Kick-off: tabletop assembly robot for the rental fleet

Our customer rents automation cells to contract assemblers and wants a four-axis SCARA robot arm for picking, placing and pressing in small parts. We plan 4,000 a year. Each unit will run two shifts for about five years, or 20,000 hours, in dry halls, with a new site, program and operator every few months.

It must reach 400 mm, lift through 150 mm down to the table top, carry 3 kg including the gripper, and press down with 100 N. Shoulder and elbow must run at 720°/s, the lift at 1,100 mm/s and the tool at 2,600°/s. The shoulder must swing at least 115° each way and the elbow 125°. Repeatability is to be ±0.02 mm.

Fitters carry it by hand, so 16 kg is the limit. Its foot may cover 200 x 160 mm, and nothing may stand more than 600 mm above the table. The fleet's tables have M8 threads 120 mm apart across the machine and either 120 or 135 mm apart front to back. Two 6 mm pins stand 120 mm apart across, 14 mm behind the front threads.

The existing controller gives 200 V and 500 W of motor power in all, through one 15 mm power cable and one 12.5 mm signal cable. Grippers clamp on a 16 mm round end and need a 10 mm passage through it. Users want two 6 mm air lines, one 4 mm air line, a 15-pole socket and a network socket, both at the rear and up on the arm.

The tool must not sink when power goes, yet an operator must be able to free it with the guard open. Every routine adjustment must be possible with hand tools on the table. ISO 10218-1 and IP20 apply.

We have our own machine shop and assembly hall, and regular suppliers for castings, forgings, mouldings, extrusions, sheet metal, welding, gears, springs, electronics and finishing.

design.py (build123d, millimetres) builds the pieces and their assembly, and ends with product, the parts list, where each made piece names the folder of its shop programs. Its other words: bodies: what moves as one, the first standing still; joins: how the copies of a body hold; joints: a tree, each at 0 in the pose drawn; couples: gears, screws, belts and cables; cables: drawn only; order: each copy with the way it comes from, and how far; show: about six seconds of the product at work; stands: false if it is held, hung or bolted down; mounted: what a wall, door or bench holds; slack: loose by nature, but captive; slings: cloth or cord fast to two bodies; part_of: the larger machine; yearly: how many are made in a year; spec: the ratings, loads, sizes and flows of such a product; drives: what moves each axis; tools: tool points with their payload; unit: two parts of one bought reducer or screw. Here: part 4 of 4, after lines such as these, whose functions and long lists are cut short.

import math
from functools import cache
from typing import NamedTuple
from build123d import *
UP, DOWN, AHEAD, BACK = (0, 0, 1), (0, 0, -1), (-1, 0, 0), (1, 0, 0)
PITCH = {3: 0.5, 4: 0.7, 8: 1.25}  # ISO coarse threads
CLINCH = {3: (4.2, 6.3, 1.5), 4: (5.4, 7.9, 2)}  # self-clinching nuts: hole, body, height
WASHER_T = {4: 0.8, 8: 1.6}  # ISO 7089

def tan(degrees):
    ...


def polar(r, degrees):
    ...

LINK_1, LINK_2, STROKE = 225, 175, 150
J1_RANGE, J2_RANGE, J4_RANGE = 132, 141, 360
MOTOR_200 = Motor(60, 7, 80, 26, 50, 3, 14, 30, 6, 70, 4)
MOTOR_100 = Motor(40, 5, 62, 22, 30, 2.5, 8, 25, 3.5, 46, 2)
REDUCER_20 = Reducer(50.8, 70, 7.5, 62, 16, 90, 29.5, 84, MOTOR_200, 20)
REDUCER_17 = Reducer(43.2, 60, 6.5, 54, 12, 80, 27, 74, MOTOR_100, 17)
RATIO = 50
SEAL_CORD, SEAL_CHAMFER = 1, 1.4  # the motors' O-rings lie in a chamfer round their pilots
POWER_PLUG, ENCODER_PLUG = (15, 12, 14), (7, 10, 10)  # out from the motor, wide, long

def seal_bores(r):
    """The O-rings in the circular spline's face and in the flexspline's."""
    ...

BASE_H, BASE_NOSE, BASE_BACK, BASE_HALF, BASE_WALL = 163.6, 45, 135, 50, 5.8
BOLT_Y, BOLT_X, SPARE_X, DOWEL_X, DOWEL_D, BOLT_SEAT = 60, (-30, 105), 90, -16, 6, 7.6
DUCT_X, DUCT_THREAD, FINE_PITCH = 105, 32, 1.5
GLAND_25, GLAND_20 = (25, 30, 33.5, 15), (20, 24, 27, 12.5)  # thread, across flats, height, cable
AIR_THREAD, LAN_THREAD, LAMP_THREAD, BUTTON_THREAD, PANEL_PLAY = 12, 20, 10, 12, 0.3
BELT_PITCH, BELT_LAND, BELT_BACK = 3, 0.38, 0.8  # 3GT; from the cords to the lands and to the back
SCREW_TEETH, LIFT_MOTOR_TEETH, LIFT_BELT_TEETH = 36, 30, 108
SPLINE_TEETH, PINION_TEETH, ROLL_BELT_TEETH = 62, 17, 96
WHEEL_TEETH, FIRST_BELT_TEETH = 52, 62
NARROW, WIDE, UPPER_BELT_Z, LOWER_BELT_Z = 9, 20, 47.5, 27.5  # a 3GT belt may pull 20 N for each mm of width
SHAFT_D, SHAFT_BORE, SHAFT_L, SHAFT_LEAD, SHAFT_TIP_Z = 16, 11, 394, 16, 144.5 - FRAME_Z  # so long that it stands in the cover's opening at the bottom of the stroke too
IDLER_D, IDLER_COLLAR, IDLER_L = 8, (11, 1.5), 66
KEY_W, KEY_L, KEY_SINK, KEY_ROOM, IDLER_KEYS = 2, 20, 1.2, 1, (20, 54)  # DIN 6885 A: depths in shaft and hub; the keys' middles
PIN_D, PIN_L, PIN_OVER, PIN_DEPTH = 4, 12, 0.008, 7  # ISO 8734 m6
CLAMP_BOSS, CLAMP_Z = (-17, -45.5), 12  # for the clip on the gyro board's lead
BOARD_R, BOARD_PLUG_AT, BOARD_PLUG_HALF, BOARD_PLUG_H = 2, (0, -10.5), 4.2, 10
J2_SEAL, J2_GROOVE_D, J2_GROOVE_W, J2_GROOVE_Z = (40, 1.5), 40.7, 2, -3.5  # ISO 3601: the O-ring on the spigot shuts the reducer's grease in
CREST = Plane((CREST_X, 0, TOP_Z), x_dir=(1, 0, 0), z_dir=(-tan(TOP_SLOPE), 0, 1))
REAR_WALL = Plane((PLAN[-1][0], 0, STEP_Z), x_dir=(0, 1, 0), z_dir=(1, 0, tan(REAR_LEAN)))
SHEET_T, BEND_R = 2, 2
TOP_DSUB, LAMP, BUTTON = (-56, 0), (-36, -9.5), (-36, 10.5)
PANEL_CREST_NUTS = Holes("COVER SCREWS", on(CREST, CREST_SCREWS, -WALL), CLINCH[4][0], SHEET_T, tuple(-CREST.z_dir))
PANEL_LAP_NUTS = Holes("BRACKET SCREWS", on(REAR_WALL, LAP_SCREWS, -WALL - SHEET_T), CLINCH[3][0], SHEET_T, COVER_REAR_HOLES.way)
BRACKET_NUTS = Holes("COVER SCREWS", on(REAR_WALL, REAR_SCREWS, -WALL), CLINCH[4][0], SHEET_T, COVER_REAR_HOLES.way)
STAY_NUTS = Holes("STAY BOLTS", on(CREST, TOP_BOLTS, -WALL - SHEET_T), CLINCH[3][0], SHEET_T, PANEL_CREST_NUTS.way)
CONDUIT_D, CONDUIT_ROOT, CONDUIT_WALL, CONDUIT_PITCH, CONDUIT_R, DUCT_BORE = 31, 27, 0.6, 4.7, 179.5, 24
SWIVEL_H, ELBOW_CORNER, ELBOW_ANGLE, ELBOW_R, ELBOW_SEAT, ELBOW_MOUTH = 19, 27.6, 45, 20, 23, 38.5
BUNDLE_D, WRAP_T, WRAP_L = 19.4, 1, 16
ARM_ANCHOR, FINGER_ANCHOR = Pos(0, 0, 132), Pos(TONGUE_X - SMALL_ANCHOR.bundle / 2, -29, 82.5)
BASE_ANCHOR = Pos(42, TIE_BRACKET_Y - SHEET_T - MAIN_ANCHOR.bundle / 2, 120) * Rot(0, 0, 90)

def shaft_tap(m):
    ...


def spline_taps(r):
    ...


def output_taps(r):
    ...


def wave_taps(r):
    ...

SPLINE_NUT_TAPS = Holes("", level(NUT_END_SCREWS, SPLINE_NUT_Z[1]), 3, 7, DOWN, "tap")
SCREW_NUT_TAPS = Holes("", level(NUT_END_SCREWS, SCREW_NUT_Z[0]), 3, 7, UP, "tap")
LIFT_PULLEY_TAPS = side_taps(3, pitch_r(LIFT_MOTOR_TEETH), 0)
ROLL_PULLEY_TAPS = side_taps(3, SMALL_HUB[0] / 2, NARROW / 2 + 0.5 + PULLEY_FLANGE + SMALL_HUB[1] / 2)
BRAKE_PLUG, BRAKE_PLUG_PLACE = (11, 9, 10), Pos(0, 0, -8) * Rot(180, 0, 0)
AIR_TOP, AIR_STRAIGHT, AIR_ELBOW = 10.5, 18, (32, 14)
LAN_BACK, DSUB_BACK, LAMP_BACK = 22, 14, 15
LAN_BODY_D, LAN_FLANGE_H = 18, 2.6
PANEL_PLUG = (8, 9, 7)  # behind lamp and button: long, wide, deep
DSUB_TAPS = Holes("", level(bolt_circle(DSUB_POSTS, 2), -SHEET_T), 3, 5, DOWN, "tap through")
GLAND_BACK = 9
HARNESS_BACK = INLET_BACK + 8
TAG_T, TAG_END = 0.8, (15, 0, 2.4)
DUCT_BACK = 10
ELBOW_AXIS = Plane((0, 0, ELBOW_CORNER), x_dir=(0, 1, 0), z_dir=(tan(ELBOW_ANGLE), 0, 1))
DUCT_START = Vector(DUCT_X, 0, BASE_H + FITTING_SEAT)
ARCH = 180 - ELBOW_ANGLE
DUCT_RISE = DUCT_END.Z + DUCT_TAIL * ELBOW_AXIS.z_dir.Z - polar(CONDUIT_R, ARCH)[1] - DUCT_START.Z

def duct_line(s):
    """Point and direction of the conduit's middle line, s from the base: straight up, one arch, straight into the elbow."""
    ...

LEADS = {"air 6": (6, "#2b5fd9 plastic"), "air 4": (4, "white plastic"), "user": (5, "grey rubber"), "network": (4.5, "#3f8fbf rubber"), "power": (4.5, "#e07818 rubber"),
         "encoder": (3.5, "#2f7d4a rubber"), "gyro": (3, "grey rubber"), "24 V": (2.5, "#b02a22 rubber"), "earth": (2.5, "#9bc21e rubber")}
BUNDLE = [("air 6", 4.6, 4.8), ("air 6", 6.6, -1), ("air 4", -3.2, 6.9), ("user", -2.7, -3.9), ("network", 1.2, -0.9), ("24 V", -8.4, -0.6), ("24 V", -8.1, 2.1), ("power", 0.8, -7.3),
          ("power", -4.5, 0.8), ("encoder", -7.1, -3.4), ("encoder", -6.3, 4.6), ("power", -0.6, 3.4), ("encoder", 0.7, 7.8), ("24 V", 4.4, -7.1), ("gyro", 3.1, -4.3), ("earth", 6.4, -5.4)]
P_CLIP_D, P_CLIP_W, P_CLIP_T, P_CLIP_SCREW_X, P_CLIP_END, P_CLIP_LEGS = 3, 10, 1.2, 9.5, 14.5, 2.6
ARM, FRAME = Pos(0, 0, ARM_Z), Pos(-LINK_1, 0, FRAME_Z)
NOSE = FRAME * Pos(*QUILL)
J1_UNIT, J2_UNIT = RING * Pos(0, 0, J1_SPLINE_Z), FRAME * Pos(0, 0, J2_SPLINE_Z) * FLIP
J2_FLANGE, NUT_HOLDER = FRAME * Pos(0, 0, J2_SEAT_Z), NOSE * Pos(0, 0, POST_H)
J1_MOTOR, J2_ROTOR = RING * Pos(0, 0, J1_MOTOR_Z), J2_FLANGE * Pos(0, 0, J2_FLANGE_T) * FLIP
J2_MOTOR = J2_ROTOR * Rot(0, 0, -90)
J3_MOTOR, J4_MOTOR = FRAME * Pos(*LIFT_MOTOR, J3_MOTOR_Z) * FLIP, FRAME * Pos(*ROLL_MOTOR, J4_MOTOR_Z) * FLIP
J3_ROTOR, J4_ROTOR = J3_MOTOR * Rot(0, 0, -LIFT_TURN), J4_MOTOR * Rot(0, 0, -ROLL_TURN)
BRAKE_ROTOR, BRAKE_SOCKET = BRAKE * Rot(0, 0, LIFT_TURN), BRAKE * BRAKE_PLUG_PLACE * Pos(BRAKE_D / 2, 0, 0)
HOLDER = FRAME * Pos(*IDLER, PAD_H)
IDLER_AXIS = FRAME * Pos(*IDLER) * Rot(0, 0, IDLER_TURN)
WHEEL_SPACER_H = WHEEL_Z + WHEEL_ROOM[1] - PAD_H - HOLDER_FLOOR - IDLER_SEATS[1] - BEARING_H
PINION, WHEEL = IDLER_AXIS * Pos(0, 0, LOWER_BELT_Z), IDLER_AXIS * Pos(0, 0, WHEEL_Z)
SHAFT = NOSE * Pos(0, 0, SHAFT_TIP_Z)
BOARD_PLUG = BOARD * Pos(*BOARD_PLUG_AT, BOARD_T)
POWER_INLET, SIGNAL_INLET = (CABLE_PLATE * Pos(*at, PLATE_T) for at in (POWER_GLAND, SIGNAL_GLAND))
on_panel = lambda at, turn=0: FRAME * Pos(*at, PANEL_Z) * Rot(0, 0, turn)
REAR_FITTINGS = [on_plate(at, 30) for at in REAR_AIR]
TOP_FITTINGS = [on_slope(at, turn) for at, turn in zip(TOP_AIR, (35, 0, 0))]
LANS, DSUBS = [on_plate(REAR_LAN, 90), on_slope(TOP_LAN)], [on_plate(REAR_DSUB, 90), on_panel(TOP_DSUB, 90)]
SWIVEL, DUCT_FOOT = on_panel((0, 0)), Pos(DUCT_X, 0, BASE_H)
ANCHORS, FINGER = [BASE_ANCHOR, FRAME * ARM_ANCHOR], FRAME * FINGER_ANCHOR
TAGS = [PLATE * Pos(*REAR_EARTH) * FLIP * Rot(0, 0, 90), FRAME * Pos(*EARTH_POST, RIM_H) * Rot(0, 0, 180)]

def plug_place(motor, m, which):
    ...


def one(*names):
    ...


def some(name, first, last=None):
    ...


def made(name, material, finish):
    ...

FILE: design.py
def thread(d, pitch, start, end, male=False):
    return {"male": male, "d": d, "pitch": pitch, "from": list(start), "to": list(end)}


def tapped(*sets):
    return [thread(h.d, PITCH[h.d], p, Vector(p) + Vector(h.way) * h.depth) for h in sets for p in h.at]


def axial(d, pitch, z0, z1, male=False):
    return [thread(d, pitch, (0, 0, z0), (0, 0, z1), male)]


def bought(name, material, finish, grams, threads=(), **more):
    return {"bought": name, "material": material, "finish": finish, "grams": grams, **({"threads": threads} if threads else {}), **more}


def standard(name, finish="stainless steel"):
    return {"bought": name, "finish": finish}


def reducer(joint, r, name, grams):
    parts = [("circular spline", tapped(spline_taps(r))), ("crossed rollers", ()), ("bearing ring", tapped(output_taps(r))), ("flexspline", ()), ("wave generator", tapped(wave_taps(r)))]
    seals = {f"{joint} {place} O-ring": standard(f"ORING {bore}x{SEAL_CORD}", "black rubber") for place, bore in zip(("inner", "outer", "motor"), (*seal_bores(r), r.motor.pilot))}
    return {f"{joint} {part}": bought(name, "bearing steel 100Cr6", "grey steel", g, taps) for (part, taps), g in zip(parts, grams)} | seals


def motor(names, m, name, grams):
    looks = [("aluminium", "black paint"), ("steel C45", "bright steel"), ("PBT-GF30", "dark grey plastic"), ("PBT-GF30", "black plastic"), ("PBT-GF30", "black plastic")]
    return {part: bought(name, *look, g, tapped(shaft_tap(m)) if "rotor" in part else ()) for part, look, g in zip(names, looks, grams)}


def air(body, collar, tube, kind, colour):
    name = f"push-in bulkhead {kind} for {tube} mm tube, M12 x 1, 1 MPa"
    return {body: bought(name, "brass", "nickel", 18, axial(AIR_THREAD, 1, AIR_TOP, -SHEET_T, True)), collar: bought(name, "acetal (POM)", colour, 0.4)}


def lock_nut(d, pitch, high, grams, material="brass", finish="nickel"):
    return bought(f"hex lock nut M{d}x{pitch}", material, finish, grams, axial(d, pitch, high, 0))


def belt(teeth, width):
    return bought(f"timing belt 3GT, glass cords, {width} wide, endless, {teeth * BELT_PITCH} long, {teeth} teeth", "rubber", "black rubber", round(teeth * width / 153, 1), flexible=True)


def pulley(teeth, width, grams, taps):
    return bought(f"flanged servo motor pulley for a 3GT belt {width} wide, {teeth} grooves, bore 8", "aluminium 6061-T6", "aluminium", grams, tapped(*taps))


WHITE_PAINT, BLACK = "#f1f2f4 paint", "#1b1b1c plastic"
SCREW_SPLINE = "ball screw spline 1616, hollow shaft 16 x 11 x 394, lead 16, rotary nuts"
BRAKE_NAME = "spring-applied brake 0.6 N m, 24 V 6 W, with spigot, square hub and keyed plug"
POWER_END, SIGNAL_END = (f"end of the controller's {cable}, with keyed 22-pole socket and its latching plug, {rating}"
                         for cable, rating in (("power cable, 15 mm", "250 V 5 A"), ("signal cable, 12.5 mm", "30 V 1 A")))
LAN_NAME, LAMP_NAME = "RJ45 bulkhead coupler, Cat 5e, M20 x 1.5, with dust cap", "LED pilot lamp 10 mm, 24 V 20 mA, orange, with keyed plug"
DSUB_NAME, SWIVEL_NAME, BUTTON_NAME = "D-sub socket, 15 pins, 30 V 1 A", "swivel elbow 45 degrees for 31 mm conduit, M32 x 1.5, with locking clip", "push button 12 mm, 24 V 1 A, with keyed plug"
FITTING_NAME = "straight swivel fitting for 31 mm conduit, M32 x 1.5, with locking clip"
# The black screws are class 12.9. Every screw and set screw in the drives goes in with medium threadlocker; the keyed pinion and wheel go on with retaining compound.
CAP_SCREWS = {"Stop screw": "M8x10", "J1 flange screw": "M4x12", "J1 spline screw": "M3x20", "J1 motor screw": "M4x16", "Shaft end screw": "M4x10", "Cam screw": "M3x8",
              "Output screw": "M3x16", "J2 spline screw": "M3x10", "J2 flange screw": "M4x16", "J2 motor screw": "M4x10", "J3 motor screw": "M4x10", "J4 motor screw": "M4x10", "Slot screw": "M4x12",
              "Housing screw": "M4x10", "Spline pulley screw": "M3x10", "Nut holder screw": "M4x16", "Nut flange screw": "M4x12", "Screw pulley screw": "M3x16",
              "Collar screw": "M4x10", "Brake screw": "M3x20", "Hub screw": "M4x10", "Board screw": "M3x8", "Bracket screw": "M4x10", "Stay screw": "M4x8"}

PIECES = {
    **made("Base", "aluminium A380", WHITE_PAINT), **made("Inner arm", "aluminium A380", WHITE_PAINT), **made("Frame", "aluminium A380", "#8e9092 paint"),
    **made("Spline housing", "aluminium A380", "#14239b paint"), **made("Cover", "ABS V0", "#f1f2f4 plastic"),
    **made("J1 flange", "steel C45", "nickel"), **made("J2 flange", "steel C45", "nickel"), **made("Wave generator washer", "mild steel S235", "blackened steel"),
    **made("Nut holder", "mild steel S235", "zinc steel"), **made("Idler holder", "aluminium 6061-T6", "aluminium"), **made("Idler shaft", "steel C45", "bright steel"),
    **made("Panel stay", "steel DC01", "zinc steel"), **made("Brake holder", "aluminium 6061-T6", "aluminium"), **made("Cable plate", "steel DC01", "black paint"),
    **made("Spline pulley", "aluminium 6061-T6", "aluminium"), **made("Screw pulley", "aluminium 6061-T6", "aluminium"), **made("Idler wheel", "aluminium 6061-T6", "aluminium"),
    **made("Stop collar", "stainless steel 303", "stainless steel"), **made("Motor plate", "mild steel S235", "zinc steel"), **made("Connector plate", "steel DC01", "zinc steel"),
    **made("User panel", "steel DC01", "zinc steel"), **made("Duct bracket", "steel DC01", "zinc steel"), **made("Gyro board", "FR4", "green"),
    **made("Tie bracket", "steel DC01", "zinc steel"), **made("Belt flange", "aluminium 6061-T6", "aluminium"),
    "J2 flange O-ring": standard(f"ORING {J2_SEAL[0]}x{J2_SEAL[1]}", "black rubber"),
    **reducer("J1", REDUCER_20, "strain wave reducer, hat unit 20, 50 to 1, 25 N m, with crossed roller bearing", (270, 40, 330, 85, 85)),
    **reducer("J2", REDUCER_17, "strain wave reducer, hat unit 17, 50 to 1, 16 N m, with crossed roller bearing", (170, 30, 250, 65, 55)),
    **motor(["J1 motor stator", "J1 motor rotor", "J1 encoder", "J1 power plug", "J1 encoder plug"], MOTOR_200,
            "AC servo motor 200 W 200 V, 0.64 N m, 6000 rpm, 60 square, with shaft seal, battery-less absolute encoder and plugs", (680, 270, 90, 6, 3)),
    **motor(["Motor stator", "Motor rotor", "Encoder", "Power plug", "Encoder plug"], MOTOR_100,
            "AC servo motor 100 W 200 V, 0.32 N m, 6000 rpm, 40 square, with shaft seal, battery-less absolute encoder and plugs", (340, 110, 55, 6, 3)),
    "Shaft": bought(SCREW_SPLINE, "bearing steel 100Cr6", "bright steel", 316),
    "Spline nut": bought(SCREW_SPLINE, "bearing steel 100Cr6", "bright steel", 240, tapped(SPLINE_NUT_TAPS)),
    "Spline nut bearing": bought(SCREW_SPLINE, "bearing steel 100Cr6", "grey steel", 175),
    "Screw nut": bought(SCREW_SPLINE, "bearing steel 100Cr6", "bright steel", 145, tapped(SCREW_NUT_TAPS)),
    "Screw nut bearing": bought(SCREW_SPLINE, "bearing steel 100Cr6", "grey steel", 205),
    "Brake": bought(BRAKE_NAME, "mild steel S235", "zinc steel", 180),
    "Brake disc": bought(BRAKE_NAME, "bakelite", "black plastic", 3),
    "Brake hub": bought(BRAKE_NAME, "steel C45", "blackened steel", 8.5),
    "Brake plug": bought(BRAKE_NAME, "PBT-GF30", "black plastic", 1.5),
    "J3 motor pulley": pulley(LIFT_MOTOR_TEETH, NARROW, 18, LIFT_PULLEY_TAPS),
    "J4 motor pulley": pulley(PINION_TEETH, NARROW, 7, ROLL_PULLEY_TAPS),
    "Idler pinion": bought(f"flanged steel pulley for a 3GT belt {WIDE} wide, {PINION_TEETH} grooves, bore 8 with keyway {KEY_W}", "steel C45", "blackened steel", 22),
    "Idler key": bought(f"parallel key DIN6885 A {KEY_W} x {KEY_W} x {KEY_L}, steel C45", "steel C45", "bright steel", 0.6),
    "Wheel spacer": bought(f"spacer sleeve {IDLER_COLLAR[0]} x 8.1 x {WHEEL_SPACER_H:g}", "mild steel S235", "zinc steel", 1.4),
    "Bearing circlip": bought("bore circlip DIN 472 22 x 1, groove 23 x 1.1", "spring steel", "blackened spring steel", 1, flexible=True),
    "Nut holder dowel": bought(f"hardened dowel pin {PIN_D} m6 x {PIN_L}, steel, ISO 8734", "hardened steel, 60 HRC", "ground steel", 1.2),
    "J3 belt": belt(LIFT_BELT_TEETH, NARROW), "J4 motor belt": belt(FIRST_BELT_TEETH, NARROW), "J4 output belt": belt(ROLL_BELT_TEETH, WIDE),
    **{f"Bearing {side} ring": bought("ball bearing 608-2Z C3, 8 x 22 x 7", "bearing steel 100Cr6", "bright steel", grams) for side, grams in (("outer", 9), ("inner", 3))},
    "Conduit": bought("corrugated flexible conduit, 31 mm, 0.6 m", "PA6", BLACK, 60, flexible=True),
    "Harness wrap": bought(f"self-fusing silicone tape, {WRAP_L} wide, wound {WRAP_T} thick", "silicone", "grey rubber", 1.2),
    "Harness tie": bought("cable tie 4.8 x 200, nylon, 220 N", "PA6", "white plastic", 0.9, flexible=True),
    "Lead tie": bought("cable tie 2.5 x 100, nylon, 80 N", "PA6", "white plastic", 0.2, flexible=True),
    "Lead clip": bought("nylon P-clip 3 mm, 10 wide, M4, black", "PA6", BLACK, 0.5, flexible=True),
    "Bracket stud": standard("STUD M4x10", "zinc steel"), "Bracket nut": standard("ISO10511 M4"),
    "Conduit fitting": bought(FITTING_NAME, "PA6", BLACK, 22, axial(DUCT_THREAD, FINE_PITCH, 0, -DUCT_BACK, True)), "Fitting sleeve": bought(FITTING_NAME, "PA6", BLACK, 6),
    "Swivel base": bought(SWIVEL_NAME, "PA6", BLACK, 22, axial(DUCT_THREAD, FINE_PITCH, 0, -DUCT_BACK, True)),
    "Swivel elbow": bought(SWIVEL_NAME, "PA6", BLACK, 45),
    "Swivel nut": lock_nut(DUCT_THREAD, FINE_PITCH, 4, 11),
    "Power gland": bought("cable gland M25 x 1.5, nylon, clamp range 9 to 17 mm", "PA6", BLACK, 22, axial(GLAND_25[0], FINE_PITCH, 0, -GLAND_BACK - SHEET_T, True)),
    "Signal gland": bought("cable gland M20 x 1.5, nylon, clamp range 7 to 13 mm", "PA6", BLACK, 12, axial(GLAND_20[0], FINE_PITCH, 0, -GLAND_BACK - SHEET_T, True)),
    "Power cable end": bought(POWER_END, "rubber", "black rubber", 32), "Power harness plug": bought(POWER_END, "PA6", "white plastic", 9),
    "Signal cable end": bought(SIGNAL_END, "rubber", "black rubber", 20), "Signal harness plug": bought(SIGNAL_END, "PA6", "white plastic", 6),
    "Board connector": bought("board header with its keyed angled plug, 4 poles, 2 mm pitch, 2 A", "PA6", "white plastic", 0.5),
    "Power gland nut": lock_nut(GLAND_25[0], FINE_PITCH, 3.5, 8), "Lock nut M20": lock_nut(LAN_THREAD, FINE_PITCH, 3, 5),
    **air("Air union 6", "Union collar 6", 6, "union", "#1f4fd0 plastic"), **air("Air union 4", "Union collar 4", 4, "union", "white plastic"),
    **air("Air elbow 6", "Elbow collar 6", 6, "elbow", "#1f4fd0 plastic"), **air("Air elbow 4", "Elbow collar 4", 4, "elbow", "white plastic"),
    "Air fitting nut": lock_nut(AIR_THREAD, 1, 3.5, 2),
    "Network socket": bought(LAN_NAME, "zinc", "nickel", 20, axial(LAN_THREAD, FINE_PITCH, 0, -10, True)), "Dust cap": bought(LAN_NAME, "TPE", "grey plastic", 1),
    "Rear network socket": bought("RJ45 bulkhead coupler, angled, Cat 5e, M20 x 1.5", "PA6", BLACK, 10, axial(LAN_THREAD, FINE_PITCH, 0, -10, True)),
    "D-sub shell": bought(DSUB_NAME, "steel DC01", "nickel", 10, tapped(DSUB_TAPS)), "D-sub insert": bought(DSUB_NAME, "PBT-GF30", "black plastic", 2),
    "Jack post": bought("D-sub jack post M3 x 6", "brass", "nickel", 0.9, axial(3, PITCH[3], 0, -6, True)),
    "Lamp": bought(LAMP_NAME, "PC", "#f0602a plastic", 4, axial(LAMP_THREAD, 1, 0, -LAMP_BACK, True)), "Lamp nut": lock_nut(LAMP_THREAD, 1, 2.5, 1.4),
    "Brake button": bought(BUTTON_NAME, "PA6", BLACK, 5, axial(BUTTON_THREAD, 1, 0, -LAMP_BACK, True)), "Button cap": bought(BUTTON_NAME, "PC", "white plastic", 0.6),
    "Button nut": lock_nut(BUTTON_THREAD, 1, 2.5, 1.7), "Button plug": bought(BUTTON_NAME, "PA6", "white plastic", 0.8), "Lamp plug": bought(LAMP_NAME, "PA6", "white plastic", 0.8),
    "Earth tag": bought("ring terminal M4, 1.5 mm2", "copper", "tin", 0.8), "Earth nut": standard("ISO10511 M4"), "Earth stud": standard("ISO7045 M4x10"),
    "Foot bolt": bought("socket cap screw M8 x 25, drawn down to the table's face", "alloy steel 42CrMo4", "stainless steel", 15,
                        axial(8, PITCH[8], 0, -BOLT_SEAT - WASHER_T[8], True), hosted=True),  # the other 16 mm of it are in the table's thread
    "Foot washer": standard("ISO7089 M8"), "Slot washer": standard("ISO7089 M4"),
    **{name: standard(f"ISO4762 {size}", "stainless steel" if name in ("Stop screw", "Housing screw", "Collar screw") else "blackened steel") for name, size in CAP_SCREWS.items()},
    **{name: standard("ISO7045 M4x8") for name in ("Plate screw", "Cable plate screw", "Earth screw", "Clip screw", "Cover screw")},

    "Panel screw": standard("ISO7380 M3x6"), "Stay bolt": standard("ISO4017 M3x6"), **{f"Clinch nut M{d}": standard(f"CLINCH M{d}", "zinc steel") for d in CLINCH},
    **{name: standard(f"ISO4026 {size}", "blackened steel") for name, size in (("J3 pulley set screw", "M3x8"), ("Wheel set screw", "M4x6"), ("Pinion set screw", "M3x4"))},
}

output = lambda joint: one(f"{joint} crossed rollers", f"{joint} bearing ring", f"{joint} flexspline")
wave = lambda k: [f"J{k} wave generator-1", f"Wave generator washer-{k}", f"Shaft end screw-{k}", *some("Cam screw", 3 * k - 2, 3 * k)]
servo = lambda k: [f"Motor stator-{k}", f"Motor rotor-{k}", f"Encoder-{k}"]
plugs = lambda k: [f"Power plug-{k}", f"Encoder plug-{k}"]
BODIES = {
    "base": [],
    "J1 rotor": ["J1 motor rotor-1", *wave(1)],
    "inner arm": [*one("Inner arm", "J1 outer O-ring", "J2 outer O-ring"), *output("J1"), *output("J2"), *some("Output screw", 1, 24), "Stop screw-3"],
    "J2 rotor": ["Motor rotor-1", *wave(2)],
    "outer arm": [
        *one("Frame", "J2 circular spline", "J2 inner O-ring", "J2 motor O-ring", "J2 flange O-ring", "J2 flange", "Spline housing", "Spline nut bearing", "Nut holder", "Screw nut bearing", "Brake", "Idler holder", "Panel stay", "J3 belt",
             "J4 motor belt", "J4 output belt", "Gyro board", "Board connector", "Duct bracket", "User panel", "Cover", "Lamp", "Lamp nut", "Brake button", "Button cap", "Button nut", "Swivel base",
             "Swivel nut", "Air elbow 4", "Elbow collar 4", "Motor plate", "Brake holder", "Brake plug", "Bearing circlip", "Lamp plug", "Button plug", "Network socket", "Dust cap", "Lead clip", "Clip screw"),
        *[copy for name, count in (("J2 spline screw", 12), ("J2 flange screw", 4), ("Motor stator", 3), ("Encoder", 3), ("Power plug", 3), ("Encoder plug", 3), ("J2 motor screw", 2),
                                   ("J3 motor screw", 2), ("J4 motor screw", 2), ("Lead tie", 2), ("Nut holder dowel", 2), ("Slot washer", 9), ("Slot screw", 9), ("Housing screw", 3), ("Nut holder screw", 4), ("Nut flange screw", 12),
                                   ("Brake screw", 3), ("Bearing outer ring", 2), ("Board screw", 4), ("Bracket screw", 2), ("Panel screw", 2), ("Stay bolt", 2),
                                   ("Stay screw", 2), ("Clinch nut M4", 8), ("Clinch nut M3", 4), ("Cover screw", 8), ("Air elbow 6", 2), ("Elbow collar 6", 2)) for copy in some(name, 1, count)],
        *some("Air fitting nut", 4, 6), *some("Jack post", 3, 4), *some("Harness tie", 3, 4), "Harness wrap-2", "Lock nut M20-3", "D-sub shell-2", "D-sub insert-2", "Earth tag-2", "Earth screw-1"],
    "swivel": one("Swivel elbow"),
    "conduit": one("Fitting sleeve", "Conduit"),
    "J3 rotor": ["Motor rotor-2", *one("J3 motor pulley", "Brake disc", "Brake hub", "Hub screw"), *some("J3 pulley set screw", 1, 2)],
    "screw nut": [*one("Screw nut", "Screw pulley", "Belt flange"), *some("Screw pulley screw", 1, 4)],
    "J4 rotor": ["Motor rotor-3", "J4 motor pulley-1", *some("Pinion set screw", 1, 2)],
    "idler": [*one("Idler shaft", "Idler pinion", "Wheel spacer", "Idler wheel"), *some("Bearing inner ring", 1, 2), *some("Idler key", 1, 2), *some("Wheel set screw", 1, 2)],
    "spline nut": [*one("Spline nut", "Spline pulley"), *some("Spline pulley screw", 1, 4)],
    "shaft": ["Shaft-1", *some("Stop collar", 1, 2), *some("Collar screw", 1, 2)],
}


def at(place, *point):
    return list((place * Pos(*point or (0, 0, 0))).position)


def way(place, *direction):
    return list(Vector(at(place, *direction)) - place.position)


def hinge(name, carrier, body, place, reach=None):
    return {"name": name, "type": "hinge", "on": carrier, "moves": body, "at": at(place), "axis": UP, **({"range": [-reach, reach]} if reach else {})}


# Electrics. The drives stand in the controller (single phase 200 to 240 V, 0.5 kW), with the mains breaker and a current limit on each output.
#   Motor power, 3 x 200 V PWM and earth, one drive for each axis, by the power cable: J1 1.6 A (4.8 A peak), J2, J3 and J4 0.9 A (2.7 A peak), 4 x 0.5 mm2 each.
#   24 V 0.5 A by the power cable: the J3 brake (0.25 A, from the controller's brake output, through a diode) and the lamp (20 mA, lit with motor power).
#   24 V 0.5 A by the power cable, which no stop or guard cuts: the brake button. A lead of its own runs from there to the brake's plug, so that
#   the button frees the shaft whenever the controller is on, also with the guard open or the emergency stop pressed.
#   5 V 1 A by the signal cable: four serial absolute encoders (0.1 A each) and the gyro board (40 mA), each with its RS-485 pair. A TVS array guards the board's pair at its plug.
#   The controller's two-channel stop and guard inputs make a category 1 stop (IEC 60204-1): the drives brake every axis at peak torque into the
#   controller's braking resistor, J1 from full speed with 3 kg in 0.3 s. After 0.4 s the safety relay opens the contactors of all four drives and
#   the brake output, so that the brake's springs close. The contactors' break contacts then lay each motor's windings on resistors, which also
#   brakes the arm when the mains fail. The drives slow each axis ahead of its range's end; the stop screws are for a fault at low speed.
#   Earth runs from the power cable to the stud on the connector plate and to the frame. The user's lines run from the rear panel to the top panel.
#   Between the base and the outer arm every lead and tube runs through the conduit, loose in both fittings. At each end the bundle is wrapped in
#   silicone and drawn against steel by two ties: to the user panel's tongue, 50 mm under the elbow's bend, and to the tie bracket, beyond a free loop.
#   The anchors are 0.92 m apart, and the bundle is laid without twist at mid range. J1 and J2 together twist it by 220 degrees at most, 240 degrees
#   a metre; the leads are rated for 360. Each lead hangs in the loop by itself, which gives and takes the 50 mm by which its way may change. Between
#   The leads of brake, board and earth are tied down the tongue's finger, behind the motors. The board's lead goes on through a clip and under the brake.
#   Each motor, the brake, the lamp, the button and the board has its plug. In the base the leads are so long that the connector plate,
#   or the cable plate alone, can stand off by SERVICE_ROOM while they are plugged.
BEND = 3.5  # of a lead at rest, in diameters
SWEEP_R, SWEEP_OUT = 60, 1.6  # the bundle takes the elbow in one wide bend, from the outer side of its bore
LOOP_R, LOOP_Z, LOOP_CORNER = 37, 50, (101, -25)
SERVICE_ROOM = 120


def terminal(place, point, out=DOWN):
    """Where a lead ends, and the way in which it leaves there."""
    return Vector(at(place, *point)), Vector(way(place, *out))


def rounded(body, points, r):
    """Places and directions along straight runs, whose corners are rounded."""
    ways = [(b - a).normalized() for a, b in zip(points, points[1:])]
    through = [(body, points[0], ways[0])]
    for corner, a, b in zip(points[1:], ways, ways[1:]):
        turn, side = a.get_angle(b), (b - a * a.dot(b)).normalized()
        steps = math.ceil(turn / 32)
        for cos, sin in [polar(1, turn * k / steps) for k in range(steps + 1)]:
            through.append((body, corner + a * r * (sin - tan(turn / 2)) + side * r * (1 - cos), a * cos + side * sin))
    return [*through, (body, points[-1], ways[-1])]


def route(body, place, kind, start, first, corners, last, end):
    """Runs straight for first, over the corners, and straight for last into its end."""
    return rounded(body, [start[0], start[0] + start[1] * first, *[Vector(at(place, *c)) for c in corners], end[0] + end[1] * last, end[0]], BEND * LEADS[kind][0])


def backward(through):
    return [(body, p, -w) for body, p, w in through[::-1]]


def bundle_line():
    """The bundle's middle from the arm's anchor up through the elbow, over the arch, down into the base and round the loop to the base's anchor."""
    in_base, in_arm = ([(body, *terminal(place, (0, 0, side * WRAP_L / 2), UP)) for side in (-1, 1)] for body, place in zip(("base", "outer arm"), ANCHORS))
    corner = Vector(at(SWIVEL, -SWEEP_OUT, 0, ELBOW_CORNER + SWEEP_OUT * tan(ELBOW_ANGLE / 2)))
    elbow = rounded("swivel", [corner - Vector(UP), corner, corner + ELBOW_AXIS.z_dir], SWEEP_R)[1:-1]
    stations = [0, DUCT_RISE / 2, *[DUCT_RISE + math.radians(a) * CONDUIT_R for a in range(0, ARCH, 15)]]
    arch = [("conduit", DUCT_START + centre, ahead) for centre, ahead in map(duct_line, stations)]
    under = BASE_ANCHOR.position
    loop = [DUCT_FOOT.position, Vector(DUCT_X, 0, BASE_H - DUCT_BACK / 2), Vector(*LOOP_CORNER, LOOP_Z), Vector(under.X, under.Y, LOOP_Z), under]
    return [*in_arm, *elbow, *backward(arch), *rounded("base", loop[:3], SWEEP_R)[1:-1], *rounded("base", loop[1:], LOOP_R)[1:-1], *in_base]


def in_bundle(x, y):
    """One place in the bundle, carried along its middle without twist."""
    slot, before, through = Vector(x, y), Vector(UP), []
    for body, p, w in bundle_line():
        slot, before = slot - (before + w) * slot.dot(w) / (1 + before.dot(w)), w
        through.append((body, p + slot, w))
    return through


def cable(kind, through):
    return {"d": LEADS[kind][0], "finish": LEADS[kind][1], "through": [[body, list(p), list(w)] for body, p, w in through]}


def long_lead(slot, in_base, in_arm):
    kind, x, y = slot
    (_, arm_end, _), *free, (_, base_end, _) = in_bundle(x, y)
    from_plate = backward(route("base", Location(), kind, (base_end, Vector(UP)), *in_base))
    return cable(kind, from_plate + backward(free) + route("outer arm", FRAME, kind, (arm_end, Vector(DOWN)), *in_arm))


power_pin = lambda *slot: terminal(POWER_INLET, (*slot, -HARNESS_BACK))
signal_pin = lambda *slot: terminal(SIGNAL_INLET, (*slot, -HARNESS_BACK))
power_plug = lambda motor, m=MOTOR_100, side=-1: terminal(plug_place(motor, m, 0), (POWER_PLUG[0] - 3.5, 0, side * POWER_PLUG[2] / 2), (0, 0, side))
encoder_plug = lambda motor, m=MOTOR_100: terminal(plug_place(motor, m, 1), (ENCODER_PLUG[0], 0, 0), BACK)
air_leg = lambda k: terminal(TOP_FITTINGS[k], (AIR_ELBOW[1], 0, -AIR_ELBOW[0]), BACK)
back_of = lambda place, depth: terminal(place, (0, 0, -depth))
panel_pin = lambda at, y=0: terminal(on_panel(at), (0, y, -LAMP_BACK - PANEL_PLUG[0]))
brake_pin = lambda y: terminal(BRAKE_SOCKET, (BRAKE_PLUG[0], y, 0), BACK)
down_finger = lambda r, angle, *heights: [(*at(FINGER_ANCHOR, *polar(r, angle), 0)[:2], z) for z in heights]
through_clip = lambda *xs: [(x, CLAMP_BOSS[1] + P_CLIP_SCREW_X, CLAMP_Z + P_CLIP_T + P_CLIP_D / 2) for x in xs]

BASE_ROUTES = [  # in the order of the bundle
    (11, [(60, 16, 150), (97, -34, 150)], 4, back_of(REAR_FITTINGS[0], AIR_STRAIGHT)),
    (30, [(85, -40, 132)], 11, back_of(REAR_FITTINGS[2], AIR_STRAIGHT)),
    (7, [(65, 29, 151), (92, -31, 137)], 4, back_of(REAR_FITTINGS[1], AIR_STRAIGHT)),
    (27, [(30, -28, 141), (76, 4, 127)], 6, back_of(DSUBS[0], DSUB_BACK)),
    (6, [(40, 17, 151), (59, -66, 131), (80, -11, 129), (83, 9, 122)], 35, terminal(LANS[0], (-LAN_BODY_D / 2, 0, 4 - LAN_BACK), AHEAD)),
    (5, [(34, 42, 155), (101, 30, 117), (126, 35, 4)], 18, power_pin(7.6, -3)),
    (22, [(70, -19, 138), (109, 42, 142)], 10, power_pin(6.6, 3)),
    (16, [(45, -38, 152), (51, -36, -1)], 6, power_pin(-2.5, -2.5)),
    (25, [(127, -2, 122), (82, 29, 85), (106, 45, 10)], 21, power_pin(2.5, -2.5)),
    (25, [(134, 34, 143), (45, 35, 58)], 27, signal_pin(-3.8, 0)),
    (20, [(112, 35, 138), (58, 33, 84), (51, 42, 25)], 15, signal_pin(0, 0)),
    (7, [(45, -2, 177), (54, -8, 116), (43, 8, 20), (85, -45, 29)], 11, power_pin(0, 2.5)),
    (11, [(96, -3, 147), (37, -25, 100), (54, 22, 144)], 11, signal_pin(3.8, 0)),
    (12, [(53, -27, 126), (95, 32, 119), (111, 26, 32)], 12, power_pin(-3, 7)),
    (31, [(39, -37, 86), (93, -10, 161)], 23, signal_pin(-2, 4.2)),
    (8, [(66, -24, 144), (53, -15, 69), (62, -45, 6)], 4, power_pin(-6.6, 3)),
]
BASE_LEADS = [
    ("power", power_plug(J1_MOTOR, MOTOR_200), 3, [(40, 26, -13), (-15, -16, 55), (82, -22, 11)], 8, power_pin(0, -7.5)),
    ("encoder", encoder_plug(J1_MOTOR, MOTOR_200), 34, [(18, -39, 39), (33, 41, 10)], 11, signal_pin(0, -4.2)),
    ("earth", terminal(TAGS[0], TAG_END, BACK), 22, [(78, -33, 88), (86, -41, 7)], 11, power_pin(-7.6, -3)),
]
ARM_ROUTES = [
    (14, [(-18, 59, 84)], 25, air_leg(2)),
    (17, [(3, -31, 100), (-21, -44, 115), (-27, -26, 135)], 15, air_leg(0)),
    (6, [(-21, 23, 93)], 13, air_leg(1)),
    (54, [], 33, terminal(DSUBS[1], (2, 0, -DSUB_BACK))),
    (13, [(-14, -12, 99)], 9, back_of(LANS[1], LAN_BACK)),
    (24, [], 31, panel_pin(LAMP)),
    (26, [], 29, panel_pin(BUTTON, 1.6)),
    (7, [(-3, -23, 100)], 46, power_plug(J3_MOTOR, side=1)),
    (19, [(26, 21, 102), (1, 40, 97)], 31, power_plug(J4_MOTOR, side=1)),
    (33, [], 8, encoder_plug(J3_MOTOR)),
    (10, [(-15, 25, 82)], 11, encoder_plug(J4_MOTOR)),
    (10, [(-14, 30, 96)], 7, power_plug(J2_MOTOR)),
    (13, [(-18, 52, 112)], 13, encoder_plug(J2_MOTOR)),
    (11, [(-1, -43, 120), *down_finger(1.95, 278, 101, 53)], 30, brake_pin(-1.6)),
    (3, [(3, -7, 110), (7, -25, 112), *down_finger(1.7, 180, 102, 63), (-12, -29, 39), *through_clip(14, -23)], 2, terminal(BOARD_PLUG, (BOARD_PLUG_HALF, 0.5, BOARD_PLUG_H - 2), BACK)),
    (12, [(5, -34, 117), *down_finger(1.95, 0, 100, 38), (-11, -21, 53)], 20, terminal(TAGS[1], TAG_END, BACK)),
]
RELEASE_LEAD = ("24 V", panel_pin(BUTTON, -1.6), 4, [(-16, -13, 118), (4, -19, 109), *down_finger(1.95, 82, 103, 59), (-6, -25, 55)], 5, brake_pin(1.6))
CABLES = [*map(long_lead, BUNDLE, BASE_ROUTES, ARM_ROUTES), *[cable(row[0], route("base", Location(), *row)) for row in BASE_LEADS],
          cable(RELEASE_LEAD[0], route("outer arm", FRAME, *RELEASE_LEAD))]


def put(copies, direction=UP, travel=60):
    return {"put": [copies] if isinstance(copies, str) else copies, "from": list(direction), "travel": travel}


def group(name, *steps):
    return {"group": name, "steps": list(steps)}


def set_screws(name, first, place):
    return [put(f"{name}-{first + k}", way(place, *polar(1, 90 * k), 0), 14) for k in (0, 1)]


def wave_steps(k, direction):
    cam, washer, *screws = wave(k)
    return [put(cam, direction), put(washer, direction), put(screws, direction)]


def panel_steps(k, out, network, bodies, collars):
    """The user lines' sockets in the connector plate (k = 1) or the user panel (k = 2)."""
    inward, flat = [-v for v in out], BACK if k == 1 else UP
    return [put(network, out, 30), put(f"Lock nut M20-{k + 1}", inward, 30),
            put([f"D-sub shell-{k}", f"D-sub insert-{k}"], [-v for v in flat], 20), put(some("Jack post", 2 * k - 1, 2 * k), flat, 15),
            *[put([body, collar], inward, 55) for body, collar in zip(bodies, collars)], put(some("Air fitting nut", 3 * k - 2, 3 * k), out, 20)]


laid = lambda how, *copies: {"put": list(copies), "in_place": how}
harness_ties = lambda k: some("Harness tie", 2 * k - 1, 2 * k)
tie_steps = lambda k: [laid("wound", f"Harness wrap-{k}"), laid("tied", *harness_ties(k))]
looped = lambda name: laid("wound", *one(name))  # an endless belt, flexed over its pulleys while their slots are slack
bearing = lambda k: [f"Bearing outer ring-{k}", f"Bearing inner ring-{k}"]
SLOPE_UP, REAR_OUT, KEY_OUT = list(CREST.z_dir), list(REAR_WALL.z_dir), way(IDLER_AXIS, *BACK)
ORDER = [
    {"put": one("Base")}, put(some("Foot washer", 1, 4), UP, 20), put(some("Foot bolt", 1, 4), UP, 25), put(some("Stop screw", 1, 2)),
    group("J1 motor", {"put": one("J1 motor stator", "J1 motor rotor", "J1 encoder")}, *wave_steps(1, UP)),
    group("J1 unit", {"put": one("J1 circular spline") + output("J1")}, put("J1 inner O-ring-1", DOWN), put("J1 flange-1", DOWN), put(some("J1 spline screw", 1, 16), DOWN),
          put("J1 motor O-ring-1", DOWN), put("@J1 motor", DOWN), put(some("J1 motor screw", 1, 4), DOWN, 130), put("J1 outer O-ring-1")),
    put("@J1 unit", UP, 140), put(some("J1 flange screw", 1, 8)), put(one("J1 power plug", "J1 encoder plug"), BACK, 120),
    group("inner arm", {"put": one("J2 circular spline") + output("J2")}, put("J2 outer O-ring-1", DOWN), put("Inner arm-1", DOWN), put(some("Output screw", 13, 24), DOWN),
          put("Stop screw-3", DOWN), put("J2 inner O-ring-1")),
    put("@inner arm"), put(some("Output screw", 1, 12)),
    put("Frame-1"), put(some("J2 spline screw", 1, 12), UP, 80),
    group("J2 unit", {"put": one("J2 flange")}, laid("opened", "J2 flange O-ring-1"), put("J2 motor O-ring-1"), put(servo(1)), put(some("J2 motor screw", 1, 2), UP, 100), *wave_steps(2, DOWN)),
    put("@J2 unit", UP, 100), put(some("J2 flange screw", 1, 4), UP, 110), put(plugs(1), (0, 1, 0), 10),
    group("spline unit", {"put": one("Spline housing")}, put(one("Spline nut bearing", "Spline nut")), put(some("Nut flange screw", 1, 6)), put("Spline pulley-1"), put(some("Spline pulley screw", 1, 4))),
    put("@spline unit", DOWN), put(some("Housing screw", 1, 3), DOWN),
    put("Gyro board-1"), put("Board connector-1"), put(some("Board screw", 1, 4)), put("Lead clip-1"), put("Clip screw-1"),
    group("idler cartridge", {"put": one("Idler shaft")}, put(bearing(1), DOWN, 20), put("Idler key-1", KEY_OUT, 10), put("Idler pinion-1"), put(bearing(2))),
    group("idler unit", {"put": one("Idler holder")}, put("@idler cartridge"), put("Bearing circlip-1", UP, 30), put("Wheel spacer-1", UP, 30), put("Idler key-2", KEY_OUT, 10)),
    put("@idler unit", UP, 70), looped("J4 output belt"), put(some("Slot washer", 7, 9)), put(some("Slot screw", 7, 9)), put("Idler wheel-1"), *set_screws("Wheel set screw", 1, WHEEL),
    group("J4 unit", {"put": one("Motor plate")}, put(servo(3)), put(some("J4 motor screw", 1, 2), UP, 100), put("J4 motor pulley-1", DOWN), *set_screws("Pinion set screw", 1, J4_ROTOR)),
    put("@J4 unit"), looped("J4 motor belt"),
    # The J3 belt's loop is laid in the brake holder's open half, and the pulley comes up into it through the brake's seat. Its set screws are reached by that half too.
    group("J3 unit", {"put": one("Brake holder")}, put(servo(2)), put(some("J3 motor screw", 1, 2), UP, 100), looped("J3 belt"), put("J3 motor pulley-1", DOWN),
          *set_screws("J3 pulley set screw", 1, J3_ROTOR), put("Brake hub-1", DOWN), put("Hub screw-1", DOWN), put(one("Brake", "Brake disc"), DOWN), put(some("Brake screw", 1, 3), DOWN)),
    put("@J3 unit", UP, 70), {"put": one("Brake plug"), "path": [way(BRAKE_SOCKET, 18, 0, 0), [0, 0, 110]]}, put(some("Nut holder dowel", 1, 2), UP, 20),
    group("stay", {"put": one("Panel stay")}, put(some("Clinch nut M3", 3, 4), STAY_NUTS.way, 10)),
    # The screw nut, still free to spin, runs off its transport sleeve onto the shaft's top end. The shaft's plain end then passes only the J3 belt's loop
    # and the spline nut, whose grooves are open at the tip, and the holder lands on its dowels.
    group("screw unit", {"put": one("Nut holder")}, put(one("Screw nut bearing", "Screw nut")), put(some("Nut flange screw", 7, 12)), put("Screw pulley-1", DOWN), put("Belt flange-1", DOWN),
          put(some("Screw pulley screw", 1, 4), DOWN), put("@stay", BACK, 20), put(some("Stay screw", 1, 2), BACK, 20), put("Shaft-1", DOWN, 295)),
    put("@screw unit", UP, 230), put(some("Nut holder screw", 1, 4)), put(some("Slot washer", 1, 6), UP, 100), put(some("Slot screw", 1, 6), UP, 100), put(plugs(2) + plugs(3), BACK, 6),
    put("Stop collar-1", DOWN), put("Collar screw-1", (0, -1, 0), 25),
    put("Earth tag-2"), put("Earth screw-1"),
    group("bracket", {"put": one("Duct bracket")}, put(some("Clinch nut M4", 5, 8), BRACKET_NUTS.way, 6)), put("@bracket"), put(some("Bracket screw", 1, 2)),
    group("cover unit", {"put": one("User panel")}, put(some("Clinch nut M4", 1, 2), PANEL_CREST_NUTS.way, 10), put(some("Clinch nut M4", 3, 4), DOWN, 10), put(some("Clinch nut M3", 1, 2), PANEL_LAP_NUTS.way, 10),
          *panel_steps(2, SLOPE_UP, one("Network socket", "Dust cap"), ["Air elbow 6-2", "Air elbow 4-1", "Air elbow 6-1"], ["Elbow collar 6-2", "Elbow collar 4-1", "Elbow collar 6-1"]),
          put("Lamp-1"), put("Lamp nut-1", DOWN, 20), put(one("Brake button", "Button cap")), put("Button nut-1", DOWN, 20), put(one("Lamp plug", "Button plug"), DOWN, 10),
          put("Cover-1", UP, 220), put(some("Cover screw", 1, 2), SLOPE_UP, 20), put(some("Cover screw", 3, 4), UP, 20), put(one("Swivel base", "Swivel elbow")),
          {"put": one("Swivel nut"), "path": [[0, 0, -12], [-9, 0, 0], [0, 0, -200]]}, *tie_steps(2), laid("tied", *some("Lead tie", 1, 2))),
    {"put": ["@cover unit"], "path": [list(REAR_WALL.y_dir * 24), [0, 0, 305]]}, put(some("Panel screw", 1, 2), REAR_OUT, 15), put(some("Stay bolt", 1, 2), SLOPE_UP, 15), put(some("Cover screw", 5, 8), REAR_OUT, 20),
    put("Stop collar-2", UP, 80), put("Collar screw-2", (0, -1, 0), 25),
    put(one("Conduit fitting", "Fitting sleeve")), laid("threaded", "Conduit-1"),  # bent to its arch and clipped in at both ends
    group("rear panel", {"put": one("Connector plate")}, put(some("Clinch nut M4", 9, 12), AHEAD, 10), put(some("Bracket stud", 1, 2), BACK, 12),
          *panel_steps(1, BACK, one("Rear network socket"), ["Air union 6-1", "Air union 4-1", "Air union 6-2"], ["Union collar 6-1", "Union collar 4-1", "Union collar 6-2"]),
          put("Earth stud-1", BACK, 15), put("Earth tag-1", AHEAD, 15), put("Earth nut-1", AHEAD, 15), put("Tie bracket-1", AHEAD, 15), put(some("Bracket nut", 1, 2), AHEAD, 15), *tie_steps(1)),
    put("@rear panel", BACK, SERVICE_ROOM), put(some("Plate screw", 1, 6), BACK, 20),
    group("cable unit", {"put": one("Cable plate")}, put(one("Power gland", "Signal gland"), BACK, 20), put(one("Power gland nut", "Lock nut M20"), AHEAD, 20),
          put(one("Power cable end", "Signal cable end"), AHEAD, 50), put(one("Power harness plug", "Signal harness plug"), AHEAD, 15)),
    put("@cable unit", BACK, SERVICE_ROOM), put(some("Cable plate screw", 1, 4), BACK, 20),
]


def swing(j1, j2, j4, seconds):
    x, y = polar(LINK_1, j1)
    arch = round(math.degrees(math.atan2(y, x + DUCT_X)))
    return {"move": {"J1": j1, "J2": j2, "J4": j4, "conduit": arch, "swivel": arch - j1 - j2}, "seconds": seconds}


MOTOR_TORQUE, OVERLOAD, GEAR_YIELD, BELT_YIELD = {200: 0.64, 100: 0.32}, 3, 0.75, 0.92
LIFT_RATIO, ROLL_RATIO = SCREW_TEETH / LIFT_MOTOR_TEETH, WHEEL_TEETH * SPLINE_TEETH / PINION_TEETH**2
LIFT_FORCE = round(MOTOR_TORQUE[100] * LIFT_RATIO * 2000 * math.pi / SHAFT_LEAD * 0.9 * BELT_YIELD)
ROLL_TORQUE = round(MOTOR_TORQUE[100] * ROLL_RATIO * BELT_YIELD**2, 1)
CLINCHED = {"User panel-1": some("Clinch nut M4", 1, 4) + some("Clinch nut M3", 1, 2), "Duct bracket-1": some("Clinch nut M4", 5, 8), "Panel stay-1": some("Clinch nut M3", 3, 4),
            "Connector plate-1": some("Clinch nut M4", 9, 12) + some("Bracket stud", 1, 2)}

product = {
    "name": "Four-axis SCARA robot, 400 mm reach, 3 kg",
    "yearly": 4000,
    "pieces": PIECES,
    "bodies": BODIES,
    "joins": [*[[f"Stop collar-{k}", "Shaft-1", "clamp"] for k in (1, 2)],
              *[pair for k in (1, 2) for pair in ([f"Bearing inner ring-{k}", "Idler shaft-1", "press"], [f"Nut holder dowel-{k}", "Frame-1", "press"])],
              *[["Conduit-1", fitting, "clamp"] for fitting in one("Fitting sleeve", "Swivel elbow")],
              *[[f"{kind} cable end-1", f"{kind} gland-1", "clamp"] for kind in ("Power", "Signal")], ["Board connector-1", "Gyro board-1", "solder"],
              *[[nut_copy, sheet, "press"] for sheet, nuts in CLINCHED.items() for nut_copy in nuts],
              *[[tie, held, "tie"] for k, sheet in enumerate(one("Tie bracket", "User panel"), 1) for tie in harness_ties(k) for held in (sheet, f"Harness wrap-{k}")],
              *[[tie, "User panel-1", "tie"] for tie in some("Lead tie", 1, 2)]],
    "joints": [
        hinge("J1", "base", "inner arm", J1_UNIT, J1_RANGE), hinge("J2", "inner arm", "outer arm", J2_UNIT, J2_RANGE), hinge("J4", "outer arm", "spline nut", NOSE, J4_RANGE),
        {"name": "J3", "type": "slide", "on": "spline nut", "moves": "shaft", "at": at(NOSE), "axis": UP, "range": [-STROKE, 0]},
        hinge("J1 rotor", "base", "J1 rotor", J1_MOTOR), hinge("J2 rotor", "outer arm", "J2 rotor", J2_MOTOR),
        hinge("screw nut", "outer arm", "screw nut", NUT_HOLDER), hinge("J3 rotor", "outer arm", "J3 rotor", J3_MOTOR),
        hinge("idler", "outer arm", "idler", HOLDER), hinge("J4 rotor", "outer arm", "J4 rotor", J4_MOTOR),
        hinge("swivel", "outer arm", "swivel", SWIVEL) | {"slack": True}, hinge("conduit", "base", "conduit", DUCT_FOOT) | {"slack": True}],  # both fittings turn freely, as the conduit pulls them
    "couples": [
        {"follows": "J1 rotor", "drive": "J1", "ratio": -RATIO, "between": one("J1 wave generator", "J1 flexspline"), "unit": True},
        {"follows": "J2 rotor", "drive": "J2", "ratio": RATIO, "between": one("J2 wave generator", "J2 flexspline"), "unit": True},
        {"follows": "screw nut", "drive": "J3", "ratio": -360 / SHAFT_LEAD, "between": one("Screw nut", "Shaft"), "unit": True},
        {"follows": "J3 rotor", "drive": "screw nut", "between": one("J3 motor pulley", "Screw pulley"), "belt": "J3 belt-1"},
        {"follows": "idler", "drive": "J4", "between": one("Idler pinion", "Spline pulley"), "belt": "J4 output belt-1"},
        {"follows": "J4 rotor", "drive": "idler", "between": one("J4 motor pulley", "Idler wheel"), "belt": "J4 motor belt-1"}],
    "slings": [["Conduit-1", "conduit", "swivel"]],
    "drives": [  # the peaks of J1 and J2 are their reducers' limits; that of J4 pulls 287 N of the 400 N that its output belt may, and 102 of the motor belt's 180
        {"joint": "J1", "by": one("J1 motor stator", "J1 motor rotor"), "rated": MOTOR_TORQUE[200] * RATIO * GEAR_YIELD, "peak": 56, "speed": 720, "brake": False},
        {"joint": "J2", "by": servo(1)[:2], "rated": MOTOR_TORQUE[100] * RATIO * GEAR_YIELD, "peak": 34, "speed": 720, "brake": False},
        {"joint": "J3", "by": servo(2)[:2], "rated": LIFT_FORCE, "peak": OVERLOAD * LIFT_FORCE, "speed": 1100, "brake": True, "with": "J4"},
        {"joint": "J4", "by": servo(3)[:2], "rated": ROLL_TORQUE, "peak": 8.5, "speed": 2600, "brake": False}],
    "tools": [{"on": "Shaft-1", "at": at(SHAFT), "payload_kg": 3}],
    "cables": CABLES,
    "order": ORDER,
    "show": [
        swing(30, 80, -110, 0.9), {"move": {"J3": -130}, "seconds": 0.5}, {"move": {"J3": -10}, "seconds": 0.5},
        swing(-30, -100, 310, 1.6), {"move": {"J3": -130}, "seconds": 0.5}, {"move": {"J4": 220}, "seconds": 0.4}, {"move": {"J3": 0}, "seconds": 0.5},
        swing(0, 0, 0, 1.1)],
    "stands": False,
    "mounted": one("Base"),
    "part_of": "robot work cell, on whose table it is bolted",
    "spec": {"grams": 14000, "volts": 200, "watts": 500, "ip": 20, "loads": [{"on": "Shaft-1", "newtons": 100, "way": UP, "at": at(SHAFT)}]},
}
